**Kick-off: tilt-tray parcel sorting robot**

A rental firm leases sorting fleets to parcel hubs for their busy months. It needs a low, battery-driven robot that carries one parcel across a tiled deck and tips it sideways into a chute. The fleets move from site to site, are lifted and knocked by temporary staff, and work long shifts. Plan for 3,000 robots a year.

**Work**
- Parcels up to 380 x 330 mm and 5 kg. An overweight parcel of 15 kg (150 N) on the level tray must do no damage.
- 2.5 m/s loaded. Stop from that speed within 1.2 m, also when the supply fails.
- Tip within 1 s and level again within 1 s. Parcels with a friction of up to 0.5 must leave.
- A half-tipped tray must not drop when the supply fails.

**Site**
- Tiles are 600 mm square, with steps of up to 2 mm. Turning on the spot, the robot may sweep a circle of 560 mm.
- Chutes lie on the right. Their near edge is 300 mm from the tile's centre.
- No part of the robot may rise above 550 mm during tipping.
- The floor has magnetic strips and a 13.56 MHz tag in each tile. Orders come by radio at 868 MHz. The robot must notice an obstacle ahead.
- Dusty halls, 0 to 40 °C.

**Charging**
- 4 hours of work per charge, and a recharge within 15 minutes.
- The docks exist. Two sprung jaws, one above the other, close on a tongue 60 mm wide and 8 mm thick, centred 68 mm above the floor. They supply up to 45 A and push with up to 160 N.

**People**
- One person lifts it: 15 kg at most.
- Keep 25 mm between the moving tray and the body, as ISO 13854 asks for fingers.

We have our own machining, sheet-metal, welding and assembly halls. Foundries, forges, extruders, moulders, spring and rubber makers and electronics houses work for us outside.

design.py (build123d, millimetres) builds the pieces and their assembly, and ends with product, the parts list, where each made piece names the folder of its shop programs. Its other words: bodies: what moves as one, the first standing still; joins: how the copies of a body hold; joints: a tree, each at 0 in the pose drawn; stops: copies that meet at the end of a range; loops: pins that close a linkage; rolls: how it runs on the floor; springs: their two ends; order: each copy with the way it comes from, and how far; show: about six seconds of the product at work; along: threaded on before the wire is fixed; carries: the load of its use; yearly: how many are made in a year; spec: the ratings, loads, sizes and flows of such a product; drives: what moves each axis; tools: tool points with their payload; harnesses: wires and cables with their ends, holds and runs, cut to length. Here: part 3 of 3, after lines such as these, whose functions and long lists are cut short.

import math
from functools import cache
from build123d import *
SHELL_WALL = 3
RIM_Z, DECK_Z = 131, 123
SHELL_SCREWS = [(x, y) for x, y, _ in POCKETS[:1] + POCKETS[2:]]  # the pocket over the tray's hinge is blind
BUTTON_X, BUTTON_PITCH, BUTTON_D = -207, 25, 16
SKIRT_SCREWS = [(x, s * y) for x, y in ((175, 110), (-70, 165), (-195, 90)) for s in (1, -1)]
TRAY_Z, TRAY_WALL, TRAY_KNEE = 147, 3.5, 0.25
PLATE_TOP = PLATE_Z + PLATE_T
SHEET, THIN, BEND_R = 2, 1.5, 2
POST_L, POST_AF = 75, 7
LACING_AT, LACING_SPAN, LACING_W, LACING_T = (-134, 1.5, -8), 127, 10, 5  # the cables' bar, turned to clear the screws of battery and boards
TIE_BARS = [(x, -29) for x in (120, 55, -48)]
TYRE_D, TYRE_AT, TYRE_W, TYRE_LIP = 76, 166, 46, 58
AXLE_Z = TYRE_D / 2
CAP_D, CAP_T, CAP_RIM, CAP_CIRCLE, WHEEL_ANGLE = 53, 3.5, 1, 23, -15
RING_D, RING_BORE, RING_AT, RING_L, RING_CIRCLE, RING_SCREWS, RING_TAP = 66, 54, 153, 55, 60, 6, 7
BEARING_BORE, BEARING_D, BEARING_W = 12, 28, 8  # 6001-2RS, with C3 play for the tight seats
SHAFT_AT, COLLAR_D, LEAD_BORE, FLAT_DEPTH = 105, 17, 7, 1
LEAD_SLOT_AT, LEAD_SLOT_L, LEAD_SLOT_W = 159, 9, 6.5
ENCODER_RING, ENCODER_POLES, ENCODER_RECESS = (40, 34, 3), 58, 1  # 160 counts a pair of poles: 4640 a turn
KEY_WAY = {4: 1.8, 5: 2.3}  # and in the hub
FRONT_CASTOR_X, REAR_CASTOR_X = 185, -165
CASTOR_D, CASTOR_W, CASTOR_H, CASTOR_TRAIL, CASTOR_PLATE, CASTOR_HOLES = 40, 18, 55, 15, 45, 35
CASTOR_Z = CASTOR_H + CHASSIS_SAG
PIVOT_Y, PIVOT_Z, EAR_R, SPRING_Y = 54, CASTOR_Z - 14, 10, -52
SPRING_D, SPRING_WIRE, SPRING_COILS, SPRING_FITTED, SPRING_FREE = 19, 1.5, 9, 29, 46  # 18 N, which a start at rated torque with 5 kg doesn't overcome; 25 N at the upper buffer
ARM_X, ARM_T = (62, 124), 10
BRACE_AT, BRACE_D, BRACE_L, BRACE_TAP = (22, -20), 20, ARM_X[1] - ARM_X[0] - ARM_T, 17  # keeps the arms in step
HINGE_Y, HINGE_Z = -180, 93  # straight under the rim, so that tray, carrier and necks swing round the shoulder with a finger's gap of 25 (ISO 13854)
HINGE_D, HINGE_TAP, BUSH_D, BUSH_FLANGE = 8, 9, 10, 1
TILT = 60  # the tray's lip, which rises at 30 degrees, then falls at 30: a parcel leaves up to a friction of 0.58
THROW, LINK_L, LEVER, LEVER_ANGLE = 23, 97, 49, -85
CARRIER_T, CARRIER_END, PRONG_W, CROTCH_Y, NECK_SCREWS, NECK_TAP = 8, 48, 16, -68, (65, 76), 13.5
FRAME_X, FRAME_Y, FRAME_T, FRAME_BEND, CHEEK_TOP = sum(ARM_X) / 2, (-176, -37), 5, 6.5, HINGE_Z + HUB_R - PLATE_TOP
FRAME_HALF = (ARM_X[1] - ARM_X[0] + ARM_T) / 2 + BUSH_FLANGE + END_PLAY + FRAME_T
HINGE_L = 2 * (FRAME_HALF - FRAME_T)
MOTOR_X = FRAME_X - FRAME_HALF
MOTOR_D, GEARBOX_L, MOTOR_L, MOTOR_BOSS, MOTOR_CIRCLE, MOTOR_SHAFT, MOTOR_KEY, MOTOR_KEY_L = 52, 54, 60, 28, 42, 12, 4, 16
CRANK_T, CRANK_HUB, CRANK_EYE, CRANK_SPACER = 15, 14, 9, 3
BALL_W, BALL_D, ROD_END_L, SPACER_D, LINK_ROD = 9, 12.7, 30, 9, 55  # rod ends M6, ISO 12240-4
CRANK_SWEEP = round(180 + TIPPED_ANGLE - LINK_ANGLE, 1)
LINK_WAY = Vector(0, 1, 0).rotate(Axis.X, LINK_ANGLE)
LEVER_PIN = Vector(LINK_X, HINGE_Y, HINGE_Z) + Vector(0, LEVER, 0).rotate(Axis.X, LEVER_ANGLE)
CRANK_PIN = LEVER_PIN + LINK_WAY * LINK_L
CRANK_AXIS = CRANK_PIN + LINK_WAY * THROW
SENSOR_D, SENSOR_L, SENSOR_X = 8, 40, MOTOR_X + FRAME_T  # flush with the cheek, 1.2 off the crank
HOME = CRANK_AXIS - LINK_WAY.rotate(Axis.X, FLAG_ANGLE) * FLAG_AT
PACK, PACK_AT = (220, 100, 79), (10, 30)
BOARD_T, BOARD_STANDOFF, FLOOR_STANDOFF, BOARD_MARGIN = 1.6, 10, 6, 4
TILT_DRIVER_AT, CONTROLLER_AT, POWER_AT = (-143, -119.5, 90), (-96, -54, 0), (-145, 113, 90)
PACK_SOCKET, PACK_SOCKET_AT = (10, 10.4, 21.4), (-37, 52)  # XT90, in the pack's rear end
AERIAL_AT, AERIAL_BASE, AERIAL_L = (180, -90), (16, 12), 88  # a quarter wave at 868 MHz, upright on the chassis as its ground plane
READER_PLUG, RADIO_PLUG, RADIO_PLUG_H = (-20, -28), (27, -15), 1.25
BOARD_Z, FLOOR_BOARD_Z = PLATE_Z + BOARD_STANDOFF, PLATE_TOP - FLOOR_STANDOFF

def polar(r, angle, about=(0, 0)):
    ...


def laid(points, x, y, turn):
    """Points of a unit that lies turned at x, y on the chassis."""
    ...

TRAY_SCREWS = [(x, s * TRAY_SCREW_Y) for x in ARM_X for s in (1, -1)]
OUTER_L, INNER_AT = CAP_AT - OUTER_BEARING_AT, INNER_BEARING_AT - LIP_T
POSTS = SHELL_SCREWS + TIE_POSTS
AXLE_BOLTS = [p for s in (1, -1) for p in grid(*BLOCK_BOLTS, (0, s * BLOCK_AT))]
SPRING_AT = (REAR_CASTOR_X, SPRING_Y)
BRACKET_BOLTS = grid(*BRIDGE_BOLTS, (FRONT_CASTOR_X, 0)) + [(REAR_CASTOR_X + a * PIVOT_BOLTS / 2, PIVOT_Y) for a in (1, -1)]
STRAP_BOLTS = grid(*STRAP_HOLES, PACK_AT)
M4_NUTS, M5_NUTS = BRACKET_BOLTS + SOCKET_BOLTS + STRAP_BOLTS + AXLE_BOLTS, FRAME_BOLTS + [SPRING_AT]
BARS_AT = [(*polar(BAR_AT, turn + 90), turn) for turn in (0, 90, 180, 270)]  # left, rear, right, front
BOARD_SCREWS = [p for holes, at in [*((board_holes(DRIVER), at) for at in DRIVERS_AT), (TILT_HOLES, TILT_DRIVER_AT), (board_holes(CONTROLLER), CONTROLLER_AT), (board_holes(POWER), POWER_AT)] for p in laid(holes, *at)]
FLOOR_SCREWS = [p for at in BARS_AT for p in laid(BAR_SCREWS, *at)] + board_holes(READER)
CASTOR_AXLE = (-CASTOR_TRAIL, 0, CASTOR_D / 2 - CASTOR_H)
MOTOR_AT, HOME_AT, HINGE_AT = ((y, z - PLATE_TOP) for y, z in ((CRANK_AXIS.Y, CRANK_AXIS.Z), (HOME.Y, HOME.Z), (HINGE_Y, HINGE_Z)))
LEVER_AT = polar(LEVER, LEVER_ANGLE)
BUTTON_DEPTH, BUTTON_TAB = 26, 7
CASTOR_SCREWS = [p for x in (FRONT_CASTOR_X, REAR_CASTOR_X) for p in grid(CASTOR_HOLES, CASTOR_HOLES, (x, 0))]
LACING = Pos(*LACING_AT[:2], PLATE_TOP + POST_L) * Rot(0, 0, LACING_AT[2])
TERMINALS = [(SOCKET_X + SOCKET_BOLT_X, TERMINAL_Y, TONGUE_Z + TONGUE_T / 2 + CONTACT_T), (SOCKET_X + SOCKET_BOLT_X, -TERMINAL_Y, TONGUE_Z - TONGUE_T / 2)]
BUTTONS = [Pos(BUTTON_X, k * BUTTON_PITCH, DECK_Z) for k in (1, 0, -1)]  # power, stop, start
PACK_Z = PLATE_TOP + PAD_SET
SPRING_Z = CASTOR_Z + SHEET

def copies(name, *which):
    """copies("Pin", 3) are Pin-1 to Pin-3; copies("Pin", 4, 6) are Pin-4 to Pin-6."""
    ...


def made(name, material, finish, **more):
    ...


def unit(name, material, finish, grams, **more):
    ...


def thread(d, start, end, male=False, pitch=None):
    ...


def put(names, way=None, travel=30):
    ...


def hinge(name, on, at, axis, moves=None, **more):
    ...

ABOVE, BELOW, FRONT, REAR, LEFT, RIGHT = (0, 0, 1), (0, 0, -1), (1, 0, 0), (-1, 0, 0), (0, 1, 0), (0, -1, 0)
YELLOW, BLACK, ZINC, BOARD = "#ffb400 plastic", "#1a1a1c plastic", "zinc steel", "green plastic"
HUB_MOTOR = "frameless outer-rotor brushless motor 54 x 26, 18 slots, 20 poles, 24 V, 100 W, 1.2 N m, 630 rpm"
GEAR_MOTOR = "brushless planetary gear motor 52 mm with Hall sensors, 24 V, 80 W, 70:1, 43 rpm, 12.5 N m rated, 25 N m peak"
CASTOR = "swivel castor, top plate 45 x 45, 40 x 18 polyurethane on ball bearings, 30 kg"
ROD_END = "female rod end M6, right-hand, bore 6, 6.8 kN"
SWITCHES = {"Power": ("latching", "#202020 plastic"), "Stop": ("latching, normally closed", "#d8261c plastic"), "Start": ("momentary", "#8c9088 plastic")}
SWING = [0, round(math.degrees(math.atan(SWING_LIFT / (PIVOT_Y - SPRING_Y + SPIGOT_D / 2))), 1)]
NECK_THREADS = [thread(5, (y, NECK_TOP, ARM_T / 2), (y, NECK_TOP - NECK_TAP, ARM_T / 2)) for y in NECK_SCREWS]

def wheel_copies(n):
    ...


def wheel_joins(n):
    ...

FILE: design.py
def wheel_steps(n, out, inward):
    inner, outer = ([f"Bearing inner ring-{k}", f"Bearing outer ring-{k}"] for k in (2 * n - 1, 2 * n))
    return [{"group": f"hub motor {n}", "steps": [
        put(f"Wheel shaft-{n}"), put(f"Stator key-{n}", ABOVE), put([f"Stator-{n}", f"Winding-{n}"], out, 60), put(f"Motor board-{n}", inward, 70),
        {"group": f"inner cover {n}", "steps": [put(f"Inner cover-{n}"), put(inner, out), put(f"Encoder ring-{n}", out)]}, put(f"@inner cover {n}", inward, 70),
        {"group": f"rotor {n}", "steps": [put(f"Rotor ring-{n}"), {"put": [f"Tyre-{n}"], "in_place": "poured"},  # injected round the ring
                                         put(f"Outer cover-{n}", out), put(outer, inward, 60), put(f"Magnet ring-{n}", inward, 60)]},
        put(f"@rotor {n}", out, 70),  # on a guided press, against the pull of the magnets
        put(copies("Rotor screw", RING_SCREWS * (n - 1) + 1, RING_SCREWS * n), inward), put(f"Hub cap-{n}", out), put(copies("Hub screw", 3 * n - 2, 3 * n), out)]},
        put(f"@hub motor {n}", out, 110)]  # into its arch from the side, lead first


# Pins of the plugs, from pin 1 on
SUPPLY_PINS, BATTERY_PINS, PHASES = ("GND", "+24V"), ("GND", "VBAT"), ("U", "V", "W")
SENSE_PINS = ("+5V", "GND", "HALL_U", "HALL_V", "HALL_W", "ENC_A", "ENC_B")
CAN_PINS, PACK_PINS, READER_PINS = ("CANH", "CANL", "GND"), ("GND", "PACK_TX", "PACK_RX"), ("+5V", "GND", "FLOOR_TX", "FLOOR_RX")
LOGIC_PINS = ("+5V", "GND", "CANH", "CANL", "VSENSE", "ENABLE", "STOPPED", "START")
BUTTON_PINS = ("ON", "GND", "VSW", "STOP", "START", "GND")
FRONT_PINS, HOME_PINS = ("+5V", "GND", "SCL", "SDA", "RED", "GREEN"), ("+5V", "GND", "HOME")
BAR_PINS = ("+3V3", "GND", "S0", "S1", "S2", "FIELD")
COLOURS = {"GND": "black", "+24V": "red", "VBAT": "red", "+5V": "red", "+3V3": "red", "U": "yellow", "V": "green", "W": "blue"}
SIGNAL_COLOURS = ("yellow", "green", "white", "blue", "orange", "violet", "grey", "brown", "white")


def socket_of(board, ref, **more):
    return {"board": board, "ref": ref, **more}


def wire_end(on, by, at, out, **more):
    return {"on": on, "by": by, "at": list(at), "out": list(out), **more}


def lacing_tie(*at):
    """A cable tie round the lacing bar and a bundle that passes there, in the bar's coordinates."""
    return {"tie": "Lacing bar-1", "at": list((LACING * Pos(at)).position), "along": [*polar(1, LACING_AT[2] - 90), 0]}

def wires(nets, a, b, size, amps, first=1):
    """One wire a net, from pin first on at end a and from pin 1 on at end b."""
    return [[net, f"{a}.{first + k}", f"{b}.{k + 1}", f"{size} {COLOURS.get(net, SIGNAL_COLOURS[first + k - 1])}", amps if net in COLOURS else 0.02] for k, net in enumerate(nets)]


def jumper(name, after, a, b, nets, way, amps, cover="twisted", **more):
    return {"name": name, "after": after, "ends": {"a": a, "b": b}, "runs": [{"via": ["a", *way, "b"], "cover": cover}], "wires": wires(nets, "a", "b", "AWG26", amps), **more}


def wheel_lead(n, name, s, to_phases, to_sense):
    """From the motor board through the slot and bore of the shaft, potted in the slot and at the mouth, to the driver."""
    board, driver, inward = f"Motor board-{n}", f"Driver board-{n}", [0, -s, 0]
    return {"name": name, "after": board,
            "ends": {"lands": socket_of(board, "J1", out=[0, -s * 0.6, -0.8]), "coils": socket_of(board, "J2", out=[0, -s * 0.6, -0.8]),
                     "phases": socket_of(driver, "J2", after=CLAMPED, fitted_in_place=True), "sense": socket_of(driver, "J3", after=CLAMPED, fitted_in_place=True)},
            "holds": {"slot": {"by": "glue", "on": f"Wheel shaft-{n}", "at": [0, s * (LEAD_SLOT_AT - 1), AXLE_Z + 4], "along": [0, -s * 0.4, -0.9]}, "mouth": {"by": "glue", "on": f"Wheel shaft-{n}", "at": [0, s * (SHAFT_AT + 3), AXLE_Z], "along": inward},
                      "fork": {"at": [-40, s * 90, 54], "along": [-0.6, 0, 0.8]}},
            "runs": [["lands", 10, "slot"], ["coils", 7, "slot"], {"via": ["slot", 53, [0, s * 150, AXLE_Z - 1], "mouth"], "cover": "sleeve"},
                     {"via": ["mouth", 60, [-12, s * 89, 40], "fork"], "cover": "sleeve"}, ["fork", to_phases, "phases"], ["fork", to_sense, "sense"]],
            "wires": wires(PHASES, "coils", "phases", "AWG20 PTFE", 5) + wires(SENSE_PINS, "lands", "sense", "AWG28 PTFE", 0.05)}


def bar_jumper(n):
    """Pin 1 goes to pin 6, so the jumper fits either way round."""
    return {"name": f"Hall jumper {n}", "after": f"Floor screw-{len(FLOOR_SCREWS)}", "ends": {"bar": socket_of(f"Hall bar-{n}", "J1"), "reader": socket_of("Reader board-1", f"J{n + 1}")},
            "runs": [["bar", 34, "reader"]],
            "wires": [[f"{net}>{net}{n}" if net == "FIELD" else net, a, f"reader.{len(BAR_PINS) - k}", *rest] for k, (net, a, _, *rest) in enumerate(wires(BAR_PINS, "bar", "reader", "AWG30 PTFE", 0.05))]}


WIRED, CLAMPED, POWER_BOARD, BRAIN, TILT_BOARD = "Lacing screw-2", f"Axle screw-{len(AXLE_BOLTS)}", "Power board-1", "Controller board-1", "Tilt driver board-1"
BRANCHES = {"left": "Driver board-1", "right": "Driver board-2", "tilt": TILT_BOARD}
BRANCH_NETS = [f"+24V_{name.upper()}" for name in BRANCHES]
PACK_END = PACK_AT[0] - PACK[0] / 2
TAB_Z = DECK_Z - BUTTON_DEPTH - BUTTON_TAB + 2
HARNESSES = [
    {"name": "Battery lead", "after": WIRED, "ends": {"pack": wire_end("Battery-1", "lead", (PACK_END, 68, 88), REAR, row=list(RIGHT)), "plug": socket_of(POWER_BOARD, "J1")},
     "runs": [["pack", 55, "plug"]], "wires": wires(BATTERY_PINS, "pack", "plug", "AWG12 silicone", 15)},
    {"name": "Charge lead", "after": "Terminal nut-2",
     "ends": {"pack": wire_end("Battery-1", "XT90", (PACK_END + PACK_SOCKET[0], PACK_AT[1] + PACK_SOCKET_AT[0], PACK_Z + PACK_SOCKET_AT[1]), REAR, row=list(ABOVE), after=WIRED),
              **{pole: wire_end(f"Terminal screw-{k + 1}", "ring M5", TERMINALS[k], FRONT, row=list(ABOVE)) for k, pole in enumerate(("plus", "minus"))}},
     "runs": [["pack", 105, [-160, 12, 84], "plus"], ["pack", 101, [-160, -20, 82], "minus"]],
     "wires": [["GND", "pack.1", "minus.1", "AWG10 silicone black", 45], ["CHARGE", "pack.2", "plus.1", "AWG10 silicone red", 45]]},
    jumper("Battery data lead", WIRED, wire_end("Battery-1", "lead", (PACK_END, -8, 60), REAR), socket_of(BRAIN, "J5"), PACK_PINS, [45], 0.02),
    {"name": "Drive supply", "after": WIRED,
     "ends": {"power": socket_of(POWER_BOARD, "J2"), **{name: socket_of(board, "J1") for name, board in BRANCHES.items()}},
     "holds": {name: lacing_tie(-LACING_W / 2 - 4, y, LACING_T / 2) for name, y in (("near", 28), ("far", -52))},
     "runs": [["power", 115, [-108, 103, 78], "left"], ["power", 92, [-140, 70, 94], "near", 81, "far", 140, [-156, -82, 100], [-130, -103, 94], "right"], ["far", 80, [-159, -82, 90], "tilt"]],
     "wires": [wire for k, name in enumerate(BRANCHES) for wire in (["GND", f"power.{k + 4}", f"{name}.1", "AWG16 silicone black", 5], [f"{BRANCH_NETS[k]}>+24V", f"power.{k + 1}", f"{name}.2", "AWG16 silicone red", 5])]},
    jumper("Controller lead", WIRED, socket_of(POWER_BOARD, "J3"), socket_of(BRAIN, "J1"), LOGIC_PINS, [108, [-150, 66, 72], [-135, 30, 93], "tie", 88], 0.7, "braid", holds={"tie": lacing_tie(0, 2.5, -2.3)}),
    jumper("CAN left", WIRED, socket_of(POWER_BOARD, "J5"), socket_of("Driver board-1", "J5"), CAN_PINS, [65], 0.05),
    jumper("CAN tilt", WIRED, socket_of(BRAIN, "J2"), socket_of(TILT_BOARD, "J4"), CAN_PINS, [120, [-131, -95, 54], [-145, -135, 55]], 0.05),
    jumper("CAN right", WIRED, socket_of(TILT_BOARD, "J5"), socket_of("Driver board-2", "J4"), CAN_PINS, [65], 0.05),
    wheel_lead(1, "Left wheel lead", 1, 50, 85),
    wheel_lead(2, "Right wheel lead", -1, 55, 40),
    {"name": "Tilt motor lead", "after": WIRED,
     "ends": {"motor": wire_end("Tilt motor-1", "lead", (MOTOR_X - GEARBOX_L - MOTOR_L, CRANK_AXIS.Y - 12, CRANK_AXIS.Z - 4), REAR), "phases": socket_of(TILT_BOARD, "J2"), "sense": socket_of(TILT_BOARD, "J3")},
     "holds": {"fork": {"at": [-108, -80, 76], "along": list(REAR)}},
     "runs": [{"via": ["motor", 46, "fork"], "cover": "sleeve"}, ["fork", 55, "phases"], ["fork", 55, [-121, -90, 68], "sense"]],
     "wires": wires(PHASES, "motor", "phases", "AWG20 PTFE", 4) + wires(SENSE_PINS[:5], "motor", "sense", "AWG28 PTFE", 0.05, first=4)},
    {"name": "Front harness", "after": WIRED,
     "ends": {"plug": socket_of(BRAIN, "J4"), "front": socket_of("Front board-1", "J1", after="@shell"),
              "radio": socket_of(BRAIN, "J7", at=[*laid([RADIO_PLUG], *CONTROLLER_AT)[0], BOARD_Z + BOARD_T + RADIO_PLUG_H], exit=list(LEFT)), "aerial": wire_end("Aerial-1", "lead", (AERIAL_AT[0] - AERIAL_BASE[0] / 2, AERIAL_AT[1], PLATE_TOP + 4), REAR)},
     "holds": {**{f"bar {k + 1}": {"tie": "Chassis-1", "at": [x, y, PLATE_TOP + 2.5], "along": list(FRONT)} for k, (x, y) in enumerate(TIE_BARS)},
               "bridge": {"by": "tape", "on": "Castor bridge-1", "at": [FRONT_CASTOR_X - 10, -32, CASTOR_Z + SHEET + 2], "along": list(FRONT)}},
     "runs": [{"via": ["plug", 65, [-71, -27, 54], [-58, -28, 40], "bar 3", 112, [-20, -23.5, 40], "bar 2", 66, "bar 1"], "cover": "braid"},
              {"via": ["bar 1", 68, "bridge", 115, [195, -50, 80], [212, -20, 90], "front"], "cover": "braid"},
              ["radio", 58, [-64, -55, 37], [-57, -47, 32], [-57, -34, 28], "bar 3"], ["bar 1", 105, [141, -42, 28], [146, -80, 28], "aerial"]],
     "wires": wires(FRONT_PINS, "plug", "front", "AWG26", 0.15),
     "cables": [{"kind": "coax", "d": 1.13, "from": "radio", "to": "aerial"}]},
    jumper("Home sensor lead", WIRED, wire_end("Home sensor-1", "lead", (SENSOR_X - SENSOR_L, HOME.Y, HOME.Z), REAR), socket_of(BRAIN, "J6"), HOME_PINS, [120, [-30, -80, 56], [-68, -82, 62]], 0.02, "sleeve"),
    jumper("Reader lead", WIRED, socket_of("Reader board-1", "J1"), socket_of(BRAIN, "J3"), READER_PINS, [75, [-28, -35, 43], [-56, -41, 54]], 0.3),
    *[bar_jumper(n + 1) for n in range(len(BARS_AT))],
    {"name": "Button harness", "after": "Switch nut-3",
     "ends": {"plug": socket_of(POWER_BOARD, "J4", after="@shell"),
              **{name: wire_end(f"{name} button-1", "solder", (BUTTON_X, at.position.Y + 1.4, TAB_Z), LEFT, row=list(FRONT), pitch=8) for name, at in zip(SWITCHES, BUTTONS)}},
     "holds": {"tape": {"by": "tape", "on": "Shell-1", "at": [-168, 30, DECK_Z - SHELL_WALL - 2], "along": list(FRONT)},
               "loop": {"by": "tape", "on": "Shell-1", "at": [-145, 65, DECK_Z - SHELL_WALL - 2], "along": list(LEFT)}},
     "runs": [{"via": ["tape", 50, "loop", 145, [-150, 125, 100], [-172, 110, 75], "plug"], "cover": "braid"},
              *[[name, length, [-192, at.position.Y + 12, TAB_Z + 4], "tape"] for name, at, length in zip(SWITCHES, BUTTONS, (60, 65, 80))]],
     "wires": [wire for k, name in enumerate(SWITCHES) for wire in wires(BUTTON_PINS[2 * k:2 * k + 2], "plug", name, "AWG26", 0.3, first=2 * k + 1)]},
]

product = {
    "name": "Tilt-tray parcel sorting robot",
    "yearly": 3000,
    "pieces": {
        **made("Tray", "ABS", "#ffc400 plastic"),
        **made("Shell", "PC-ABS", YELLOW),
        **made("Skirt", "ABS", BLACK),
        **made("Window", "PC", "#14110f plastic", set=True),  # tinted; passes infrared and the lamps' light
        **made("Tray rest", "rubber NR", "black rubber"),
        **made("Sensor cover", "PC", BLACK),
        **made("Charge socket", "PA6-GF30 V0", BLACK),
        **made("Charge contact", "copper", "nickel"),
        **made("Tray sleeve", "stainless steel 303", "stainless steel"),
        **made("Eye gasket", "foam", "black rubber"),
        **made("Chassis", "aluminium 5052-H32", "aluminium"),
        **made("Axle block", "aluminium 6063-T6", "aluminium"),
        **made("Axle clamp", "mild steel S235", ZINC),
        **made("Wheel shaft", "alloy steel 42CrMo4", "blackened steel"),
        **made("Rotor ring", "mild steel S235", ZINC, threads=[thread(3, (*p, 0), (*p, RING_TAP)) for p in (polar(RING_CIRCLE / 2, 360 / RING_SCREWS * k) for k in range(RING_SCREWS))]),
        **made("Outer cover", "aluminium 6061-T6", "black anodised", threads=[thread(4, (*p, OUTER_L), (*p, BEARING_W)) for p in (polar(CAP_CIRCLE / 2, 120 * k) for k in range(3))]),
        **made("Inner cover", "aluminium 6061-T6", "black anodised"),
        **made("Hub cap", "aluminium 6061-T6", "aluminium"),
        **made("Tyre", "TPU", "#34383f plastic"),
        **made("Castor bridge", "steel DC01", ZINC),
        **made("Pivot bracket", "steel DC01", ZINC),
        **made("Castor arm", "structural steel S355", ZINC),
        **made("Pivot pin", "stainless steel 303", "stainless steel"),
        **made("Spring post", "aluminium 6061-T6", "aluminium"),
        **made("Spring cap", "aluminium 6061-T6", "aluminium"),
        **made("Castor spring", "spring steel", "steel"),
        **made("Motor bracket", "aluminium 5052-H32", "aluminium", threads=[thread(SENSOR_D, (-FRAME_HALF, *HOME_AT), (FRAME_T - FRAME_HALF, *HOME_AT), pitch=1)]),
        **made("Crank", "mild steel S235", ZINC, threads=[thread(6, (THROW, 0, CRANK_T), (THROW, 0, 0)), thread(4, (-CRANK_HUB, 0, CRANK_T / 2), (-MOTOR_SHAFT / 2 - KEY_WAY[MOTOR_KEY], 0, CRANK_T / 2))]),
        **made("Crank spacer", "stainless steel 303", "stainless steel"),
        **made("Arm spacer", "stainless steel 303", "stainless steel"),
        **made("Link spacer", "stainless steel 303", "stainless steel"),
        **made("Rear arm", "aluminium 6061-T6", "black anodised", threads=[*NECK_THREADS, thread(6, (*LEVER_AT, 0), (*LEVER_AT, ARM_T))]),
        **made("Front arm", "aluminium 6061-T6", "black anodised", threads=NECK_THREADS),
        **made("Tray carrier", "aluminium 6061-T6", "black anodised", threads=[thread(4, (*at, CARRIER_T), (*at, 0)) for at in TRAY_SCREWS]),
        **made("Arm brace", "aluminium 6061-T6", "aluminium", threads=[thread(8, (0, 0, 0), (0, 0, BRACE_TAP)), thread(8, (0, 0, BRACE_L), (0, 0, BRACE_L - BRACE_TAP))]),
        **made("Hinge shaft", "stainless steel 303", "stainless steel", threads=[thread(5, (0, 0, 0), (0, 0, HINGE_TAP)), thread(5, (0, 0, HINGE_L), (0, 0, HINGE_L - HINGE_TAP))]),
        **made("Battery strap", "steel DC01", ZINC),
        **made("Lacing bar", "aluminium 5052-H32", "aluminium"),
        **made("Battery pad", "foam", "black rubber"),
        **made("Backing plate", "steel DC01", ZINC),
        **made("Bar pad", "rubber EPDM", "black rubber"),
        **made("Driver board", "FR4", BOARD),
        **made("Tilt driver board", "FR4", BOARD),
        **made("Controller board", "FR4", BOARD),
        **made("Power board", "FR4", BOARD),
        **made("Reader board", "FR4", BOARD),
        **made("Hall bar", "FR4", BOARD),
        **made("Front board", "FR4", BOARD),
        **made("Motor board", "FR4", BOARD),
        "Stator": unit(HUB_MOTOR, "electrical steel M270-35A", "steel", 165),
        "Winding": unit(HUB_MOTOR, "copper", "copper", 95),
        "Magnet ring": unit(HUB_MOTOR, "NdFeB", "nickel", 72),
        "Encoder ring": unit(f"bonded ferrite encoder ring magnet 40 x 34 x 3, {ENCODER_POLES} poles", "ferrite", "dark grey", 3.8),
        "Bearing inner ring": {"bought": "BEARING 6001"},
        "Bearing outer ring": {"bought": "BEARING 6001"},
        "Stator key": unit("parallel key DIN6885 A 5 x 5 x 16, steel C45", "steel C45", "steel", 3),
        "Crank key": unit("parallel key DIN6885 A 4 x 4 x 16, steel C45", "steel C45", "steel", 1.9),
        "Tilt motor": unit(GEAR_MOTOR, "steel", "blackened steel", 1100, threads=[thread(5, (*p, 0), (*p, -10)) for p in (polar(MOTOR_CIRCLE / 2, 45 + 90 * k) for k in range(4))]),
        "Tilt motor shaft": unit(GEAR_MOTOR, "steel C45", "steel", 37),
        "Rod end": unit(ROD_END, ZINC, ZINC, 19.6, threads=[thread(6, (0, 0, -ROD_END_L), (0, 0, 12 - ROD_END_L))]),
        "Rod end ball": unit(ROD_END, "bearing steel", "chrome", 5.4),
        "Link rod": {"bought": "ROD M6x55"},
        "Jam nut": {"bought": "ISO4035 M6"},
        "Hinge bush": unit("flanged plain bush 8 x 10 x 9.5, flange 15, plastic", "acetal (POM)", "dark grey plastic", 0.5),
        "Pivot bush": unit("flanged plain bush 8 x 10 x 5.5, flange 15, plastic", "acetal (POM)", "dark grey plastic", 0.4),
        "Clip": {"bought": "DIN6799 6"},
        "Home sensor": unit("inductive proximity sensor M8 x 1, 2 mm, NPN, 5 V, with lead", "nickel brass", "nickel", 14, threads=[thread(SENSOR_D, (0, 0, 0), (0, 0, SENSOR_L - 4), True, 1)]),
        "Sensor nut": {"bought": "ISO4035 M8x1"},
        "Castor plate": unit(CASTOR, ZINC, ZINC, 42),
        "Castor fork": unit(CASTOR, ZINC, ZINC, 52),
        "Castor wheel": unit(CASTOR, "polyurethane", "dark grey plastic", 30),
        "Battery": unit("lithium titanate battery pack 10S, 23 V, 7 Ah, with protection board, thermistor, 50 A charge fuse and switch, XT90 charge socket, and leads", "lithium titanate cells", "#2458a8 plastic", 2700),
        "Aerial": unit("quarter-wave whip aerial 868 MHz, screw base M4, with 1.13 coax and U.FL plug", "TPU", BLACK, 16, threads=[thread(4, (0, 0, 0), (0, 0, 8))]),
        "Castor buffer": unit("rubber washer 8.4 x 15 x 3, NBR, 70 Shore A", "rubber NBR", "black rubber", 0.5),
        "Castor shim": unit("shim ring DIN 988, 6 x 12 x 1", "steel", "steel", 0.7),  # 0.1 to 2 thick, as picked
        "Terminal washer": unit("conical spring washer M5, DIN 6796, 5.3 x 11 x 1.2", "spring steel", ZINC, 0.7),
        **{f"{name} button": unit(f"anodised push button 16 mm, {action}, 3 A, 2.8 mm tabs", "aluminium", colour, 12, threads=[thread(BUTTON_D, (0, 0, 0), (0, 0, -15), True, 1)]) for name, (action, colour) in SWITCHES.items()},
        "Switch nut": unit("panel nut M16 x 1, 18 across flats", "nickel brass", "nickel", 2.4, threads=[thread(BUTTON_D, (0, 0, 0), (0, 0, 3), pitch=1)]),
        "Post": unit("hexagon standoff M4 x 75, female-female, 7 across flats, aluminium", "aluminium", "aluminium", 8, threads=[thread(4, (0, 0, 0), (0, 0, 12)), thread(4, (0, 0, POST_L), (0, 0, POST_L - 12))]),
        "Dowel": {"bought": "ISO2338 4x10"},
        "Cover insert": {"bought": "INSERT M3x4"},
        "Unit nut": {"bought": "CLINCH M5"},
        **{name: {"bought": "CLINCH M4"} for name in ("Bracket nut", "Skirt nut", "Castor nut")},
        "Board standoff": {"bought": "STANDOFF M3x10"},
        "Floor standoff": {"bought": "STANDOFF M3x6"},
        **{name: {"bought": "ISO7380 M3x6"} for name in ("Floor screw", "Board screw", "Cover screw")},
        "Rotor screw": {"bought": "ISO7380 M3x8"},
        **{name: {"bought": "ISO7380 M4x8"} for name in ("Bracket screw", "Castor screw", "Strap screw", "Skirt screw")},
        **{name: {"bought": "ISO7380 M4x10"} for name in ("Post screw", "Socket screw", "Shell screw", "Aerial screw")},
        "Lacing screw": {"bought": "ISO7380 M4x12"},
        "Frame screw": {"bought": "ISO7380 M5x12"},
        "Carrier screw": {"bought": "ISO7380 M5x20"},
        **{name: {"bought": "ISO10642 M5x12"} for name in ("Motor screw", "Hinge screw")},
        "Axle screw": {"bought": "ISO4762 M4x35"},
        "Spring screw": {"bought": "ISO4762 M5x70"},
        "Crank screw": {"bought": "ISO4762 M6x25"},
        "Set screw": {"bought": "ISO4026 M4x6"},
        "Lever screw": {"bought": "ISO10642 M6x70"},
        "Brace screw": {"bought": "ISO10642 M8x25"},
        "Hub screw": {"bought": "ISO10642 M4x10", "finish": "blackened steel"},
        "Tray screw": {"bought": "ISO10642 M4x20", "finish": "stainless steel"},
        "Terminal screw": {"bought": "ISO4762 M5x12", "finish": ZINC},
        "Terminal nut": {"bought": "ISO4032 M5"},
    },
    "bodies": {
        "chassis": ["Chassis-1"],
        "left wheel": wheel_copies(1),
        "right wheel": wheel_copies(2),
        "tray": ["Tray-1", "Rear arm-1", "Front arm-1", "Arm brace-1", *copies("Brace screw", 2), "Lever screw-1", "Rod end ball-2", "Arm spacer-1", "Link spacer-1", *copies("Hinge bush", 2),
                 "Tray carrier-1", *copies("Carrier screw", 4), *copies("Tray sleeve", 4), *copies("Tray screw", 4)],
        "crank": ["Crank-1", "Tilt motor shaft-1", "Crank key-1", "Set screw-1", "Crank spacer-1", "Crank screw-1", "Rod end ball-1"],
        "link": ["Link rod-1", *copies("Rod end", 2), *copies("Jam nut", 2)],
        "castor arm": ["Castor arm-1", "Castor plate-2", *copies("Pivot bush", 2), *copies("Castor nut", 5, 8), *copies("Castor screw", 5, 8)],
        "front swivel": ["Castor fork-1"],
        "front castor": ["Castor wheel-1"],
        "rear swivel": ["Castor fork-2"],
        "rear castor": ["Castor wheel-2"],
    },
    "joins": [
        *wheel_joins(1), *wheel_joins(2),
        *[[copy, "Chassis-1", "press"] for name, places in (("Bracket nut", M4_NUTS), ("Unit nut", M5_NUTS), ("Skirt nut", SKIRT_SCREWS), ("Board standoff", BOARD_SCREWS), ("Floor standoff", FLOOR_SCREWS)) for copy in copies(name, len(places))],
        *[[copy, "Castor bridge-1", "press"] for copy in copies("Castor nut", 4)],
        *[[copy, "Castor arm-1", "press"] for copy in copies("Castor nut", 5, 8) + copies("Pivot bush", 2)],
        *[[f"Dowel-{k + 1}", f"Axle block-{k // 2 + 1}", "press"] for k in range(4)],
        *[[copy, "Skirt-1", "press"] for copy in copies("Cover insert", 4)],  # knurled, melted in with a hot tip
        *[[copy, "Shell-1", "snap"] for copy in copies("Tray rest", 4)],
        ["Hinge bush-1", "Rear arm-1", "press"], ["Hinge bush-2", "Front arm-1", "press"], ["Window-1", "Shell-1", "glue"],
        ["Window-1", "Front board-1", "stake"], ["Eye gasket-1", "Window-1", "glue"], ["Castor buffer-1", "Spring cap-1", "glue"], ["Castor buffer-2", "Spring post-1", "glue"],
        *[["Charge socket-1", copy, "overmould"] for copy in copies("Charge contact", 2)],
        *[[copy, "Tray-1", "press"] for copy in copies("Tray sleeve", 4)],
        *[[copy, "Battery-1", "glue"] for copy in copies("Battery pad", 4)],  # self-adhesive
        *[[f"Bar pad-{k + 1}", f"{name}-{k + 1}", "glue"] for k in range(len(BARS_AT)) for name in ("Backing plate", "Hall bar")],  # adhesive on both faces
    ],
    "joints": [
        hinge("left wheel", "chassis", (0, TYRE_AT + TYRE_W / 2, AXLE_Z), LEFT),
        hinge("right wheel", "chassis", (0, -TYRE_AT - TYRE_W / 2, AXLE_Z), LEFT),
        hinge("tilt crank", "chassis", CRANK_AXIS, FRONT, "crank", range=[0, CRANK_SWEEP]),
        hinge("link", "crank", CRANK_PIN, FRONT),
        hinge("tray tilt", "chassis", (FRAME_X, HINGE_Y, HINGE_Z), FRONT, "tray", range=[0, TILT]),
        hinge("castor arm", "chassis", (REAR_CASTOR_X, PIVOT_Y, PIVOT_Z), REAR, range=SWING),
        *[joint for end, on, x in (("front", "chassis", FRONT_CASTOR_X), ("rear", "castor arm", REAR_CASTOR_X)) for joint in (
            hinge(f"{end} swivel", on, (x, 0, CASTOR_Z), ABOVE), hinge(f"{end} castor", f"{end} swivel", (x - CASTOR_TRAIL, 0, CASTOR_Z + CASTOR_AXLE[2]), LEFT))],
    ],
    "loops": [{"between": ["link", "tray"], "at": list(LEVER_PIN), "axis": list(FRONT)}],
    "stops": [{"joint": "castor arm", "at": SWING[0], "between": ["Castor arm-1", "Castor buffer-2"]},
              {"joint": "castor arm", "at": SWING[1], "between": ["Castor arm-1", "Castor buffer-1"]}],
    "springs": [{"copy": "Castor spring-1", "from": ["castor arm", [*SPRING_AT, SPRING_Z]], "to": ["chassis", [*SPRING_AT, SPRING_Z + SPRING_FITTED]]}],
    "rolls": {"along": list(FRONT), "wheels": [["left wheel", "Tyre-1"], ["right wheel", "Tyre-2"], ["front castor", "Castor wheel-1"], ["rear castor", "Castor wheel-2"]]},
    "drives": [
        {"joint": "left wheel", "by": ["Stator-1", "Magnet ring-1"], "rated": 1.2, "peak": 3, "speed": 3780},
        {"joint": "right wheel", "by": ["Stator-2", "Magnet ring-2"], "rated": 1.2, "peak": 3, "speed": 3780},
        {"joint": "tilt crank", "by": ["Tilt motor-1", "Tilt motor shaft-1"], "rated": 12.5, "peak": 25, "speed": 257},
    ],
    "tools": [{"on": "Tray-1", "at": [0, 0, TRAY_Z + TRAY_WALL], "payload_kg": 5}],
    "carries": [{"on": ["Tray-1"], "newtons": 150}],
    # Rails
    #   VBAT    battery, 23 V (18 to 27), fused at 30 A on the power board; charged at up to 45 A through the rear contacts, the XT90 plug and the pack's own fuse and switch
    #   +24V    VBAT behind the 40 A drive relay alone: 14 A rated, 24 A while both wheels start, 32 A at most; a 10 A slow fuse for each driver, which makes its own 12 V, 5 V and 3.3 V
    #   VSYS    VBAT behind a 2 A fuse and the MOSFET that the power button turns on, for the logic only; VSW is its 1 A branch to the stop button, the relay's coil and the precharge
    #   +5V     converter on the power board, fused at 1.5 A, to the controller, and through it to reader, front board and home sensor; +3V3 from the reader to the Hall bars
    # Starting
    #   ENABLE charges the drivers' 2000 uF through 15 ohms; their converters wait for 14 V. The relay closes at 88% of VBAT, after 0.2 s at most. Into a short, a timer ends the precharge within 0.5 s (22 J)
    # Loads and inputs
    #   hub motors, 5 A (12 A peak), with Hall latches and encoder: Driver board-1 and -2, wheel leads through the hollow shafts
    #   tilt motor, 4 A (8 A peak), with Hall sensors: Tilt driver board-1, tilt motor lead. The tray sinks by its weight, so the driver pushes the last 15 degrees with 0.6 A at most, and reverses if it stalls
    #   obstacle sensor, lamps and aerial: controller, front harness.  Home sensor: controller, its own lead.  Hall bars: reader, jumpers.  Reader: controller, reader lead
    #   start, stop and power buttons: power board, button harness
    # Stopping
    #   The stop button opens the feed of the drive relay's coil. A capacitor holds the relay for 1 s, in which the wheels brake into the battery (0.7 s from full speed); then the drives are cut.
    #   Each of the three drivers has a brake relay whose resting contacts short the motor through three resistors. It drops when the drive supply fails or the driver stops running,
    #   so after a stop, a blown fuse, a pack cut-out or switching off the wheels are braked without power: about 1.1 m from 2.5 m/s with 5 kg. The deck is level, so there is no holding brake.
    #   The dead centres hold the tray at both ends; caught between them with 5 kg, it creeps down against its shorted motor, the crank at about 30 degrees a second.
    "harnesses": HARNESSES,
    "order": [
        put("Chassis-1"),
        put(copies("Bracket nut", len(M4_NUTS)) + copies("Unit nut", len(M5_NUTS)) + copies("Board standoff", len(BOARD_SCREWS)), BELOW),
        put(copies("Skirt nut", len(SKIRT_SCREWS)) + copies("Floor standoff", len(FLOOR_SCREWS)), ABOVE),
        put(copies("Backing plate", 4), BELOW), put(copies("Bar pad", 4), BELOW), put(copies("Hall bar", 4) + ["Reader board-1"], BELOW),
        put(copies("Floor screw", len(FLOOR_SCREWS)), BELOW),
        {"group": "castor bridge", "steps": [put("Castor bridge-1"), put(copies("Castor nut", 4), ABOVE)]},
        put("@castor bridge", ABOVE, 60), put(["Pivot bracket-1", "Castor shim-1"], ABOVE), put(copies("Bracket screw", len(BRACKET_BOLTS)), ABOVE),
        put("Spring post-1", ABOVE), put("Castor buffer-2", ABOVE),
        {"group": "castor arm", "steps": [put("Castor arm-1"), put(copies("Castor nut", 5, 8), ABOVE), put("Pivot bush-1", REAR), put("Pivot bush-2", FRONT)]},
        put("@castor arm", ABOVE, 80), put("Pivot pin-1", REAR, 80), put(copies("Clip", 2), ABOVE),
        {"group": "spring cap", "steps": [put("Spring cap-1"), put("Castor buffer-1", BELOW)]},
        put("Castor spring-1", ABOVE), put("@spring cap", ABOVE), put("Spring screw-1", ABOVE, 80),
        {"group": "charge socket", "steps": [
            put(copies("Charge contact", 2)), put("Charge socket-1", FRONT),  # moulded round them
            put(copies("Terminal screw", 2), ABOVE), put(copies("Terminal washer", 2), BELOW, 15), put(copies("Terminal nut", 2), BELOW, 15)]},
        put("@charge socket", ABOVE, 60), put(copies("Socket screw", 2), ABOVE),
        put(copies("Axle block", 2), ABOVE), put(copies("Dowel", 4), ABOVE),
        {"group": "battery", "steps": [put("Battery-1"), put(copies("Battery pad", 2), BELOW), put(copies("Battery pad", 3, 4), ABOVE)]},
        put("@battery", ABOVE, 90), put("Battery strap-1", ABOVE, 90), put(copies("Strap screw", len(STRAP_BOLTS)), ABOVE),
        put([*BRANCHES.values(), BRAIN, POWER_BOARD], ABOVE, 90), put(copies("Board screw", len(BOARD_SCREWS)), ABOVE, 90),
        {"group": "tilt unit", "steps": [
            put("Motor bracket-1"), put(["Tilt motor-1", "Tilt motor shaft-1"], REAR, 40), put(copies("Motor screw", 4), FRONT, 20),
            {"put": ["Crank key-1"], "path": [list(LINK_WAY * 4), [30, 0, 0]]}, put("Crank-1", FRONT, 20), put("Set screw-1", LINK_WAY),
            put("Home sensor-1", REAR, 40), put("Sensor nut-1", REAR, 45),
            {"group": "link", "steps": [
                put("Link rod-1"), put("Jam nut-1", LINK_WAY), put("Jam nut-2", -LINK_WAY), put(["Rod end-1", "Rod end ball-1"], LINK_WAY), put(["Rod end-2", "Rod end ball-2"], -LINK_WAY)]},
            {"group": "arms", "steps": [
                put("Rear arm-1"), put("Hinge bush-1", FRONT), put("Arm brace-1", FRONT), put("Brace screw-1", REAR), put("Hinge shaft-1", FRONT),
                {"group": "front arm", "steps": [put("Front arm-1"), put("Hinge bush-2", REAR)]}, put("@front arm", FRONT), put("Brace screw-2", FRONT),
                put(["Link spacer-1", "Arm spacer-1"], BELOW), put("@link", BELOW), put("Lever screw-1", FRONT, 80)]},
            put("@arms", ABOVE, 100), put("Hinge screw-1", REAR), put("Hinge screw-2", FRONT), put("Crank spacer-1", ABOVE), put("Crank screw-1", FRONT)]},
        put("@tilt unit", ABOVE, 100), put(copies("Frame screw", 2), ABOVE, 100), put(copies("Frame screw", 3, 4), ABOVE, 20),
        put("Aerial-1", ABOVE), put("Aerial screw-1", BELOW),
        put(copies("Post", len(POSTS)), ABOVE), put(copies("Post screw", len(POSTS)), BELOW), put("Lacing bar-1", ABOVE), put(copies("Lacing screw", 2), ABOVE),
        {"group": "skirt", "steps": [put("Skirt-1"), put(copies("Cover insert", 4), BELOW), put("Sensor cover-1", BELOW), put(copies("Cover screw", 4), BELOW)]},
        put("@skirt", BELOW, 100), put(copies("Skirt screw", len(SKIRT_SCREWS)), BELOW),
        *[put([f"Castor {part}-{n}" for part in ("plate", "fork", "wheel")], BELOW, 60) for n in (1, 2)], put(copies("Castor screw", len(CASTOR_SCREWS)), BELOW, 60),
        *wheel_steps(1, LEFT, RIGHT), *wheel_steps(2, RIGHT, LEFT),
        put(copies("Axle clamp", 2), ABOVE), put(copies("Axle screw", len(AXLE_BOLTS)), ABOVE, 40),
        {"group": "window", "steps": [put("Window-1"), put("Eye gasket-1", REAR), put("Front board-1", REAR)]},
        {"group": "shell", "steps": [
            put("Shell-1"), {"put": ["@window"], "path": [[-15, 0, 0], [0, 0, -80]]}, put(copies("Tray rest", 4), ABOVE),
            put([f"{name} button-1" for name in SWITCHES], ABOVE, 45), put(copies("Switch nut", 3), BELOW, 40)]},
        put("@shell", ABOVE, 110), put(copies("Shell screw", len(SHELL_SCREWS)), ABOVE, 40),
        put("Tray carrier-1", ABOVE), put(copies("Carrier screw", 4), ABOVE),
        {"group": "tray", "steps": [put("Tray-1"), put(copies("Tray sleeve", 4), ABOVE)]},
        put("@tray", ABOVE), put(copies("Tray screw", 4), ABOVE),
    ],
    "show": [{"move": {"roll": 600}, "seconds": 1.6}, {"move": {"tilt crank": CRANK_SWEEP}, "seconds": 1.2}, {"move": {"tilt crank": CRANK_SWEEP}, "seconds": 0.5},
             {"move": {"tilt crank": 0}, "seconds": 1.2}, {"move": {"roll": 0}, "seconds": 1.6}],
    "spec": {"grams": 13500, "size": [500, 431, 208], "volts": 23, "watts": 35, "run_hours": 4},
}
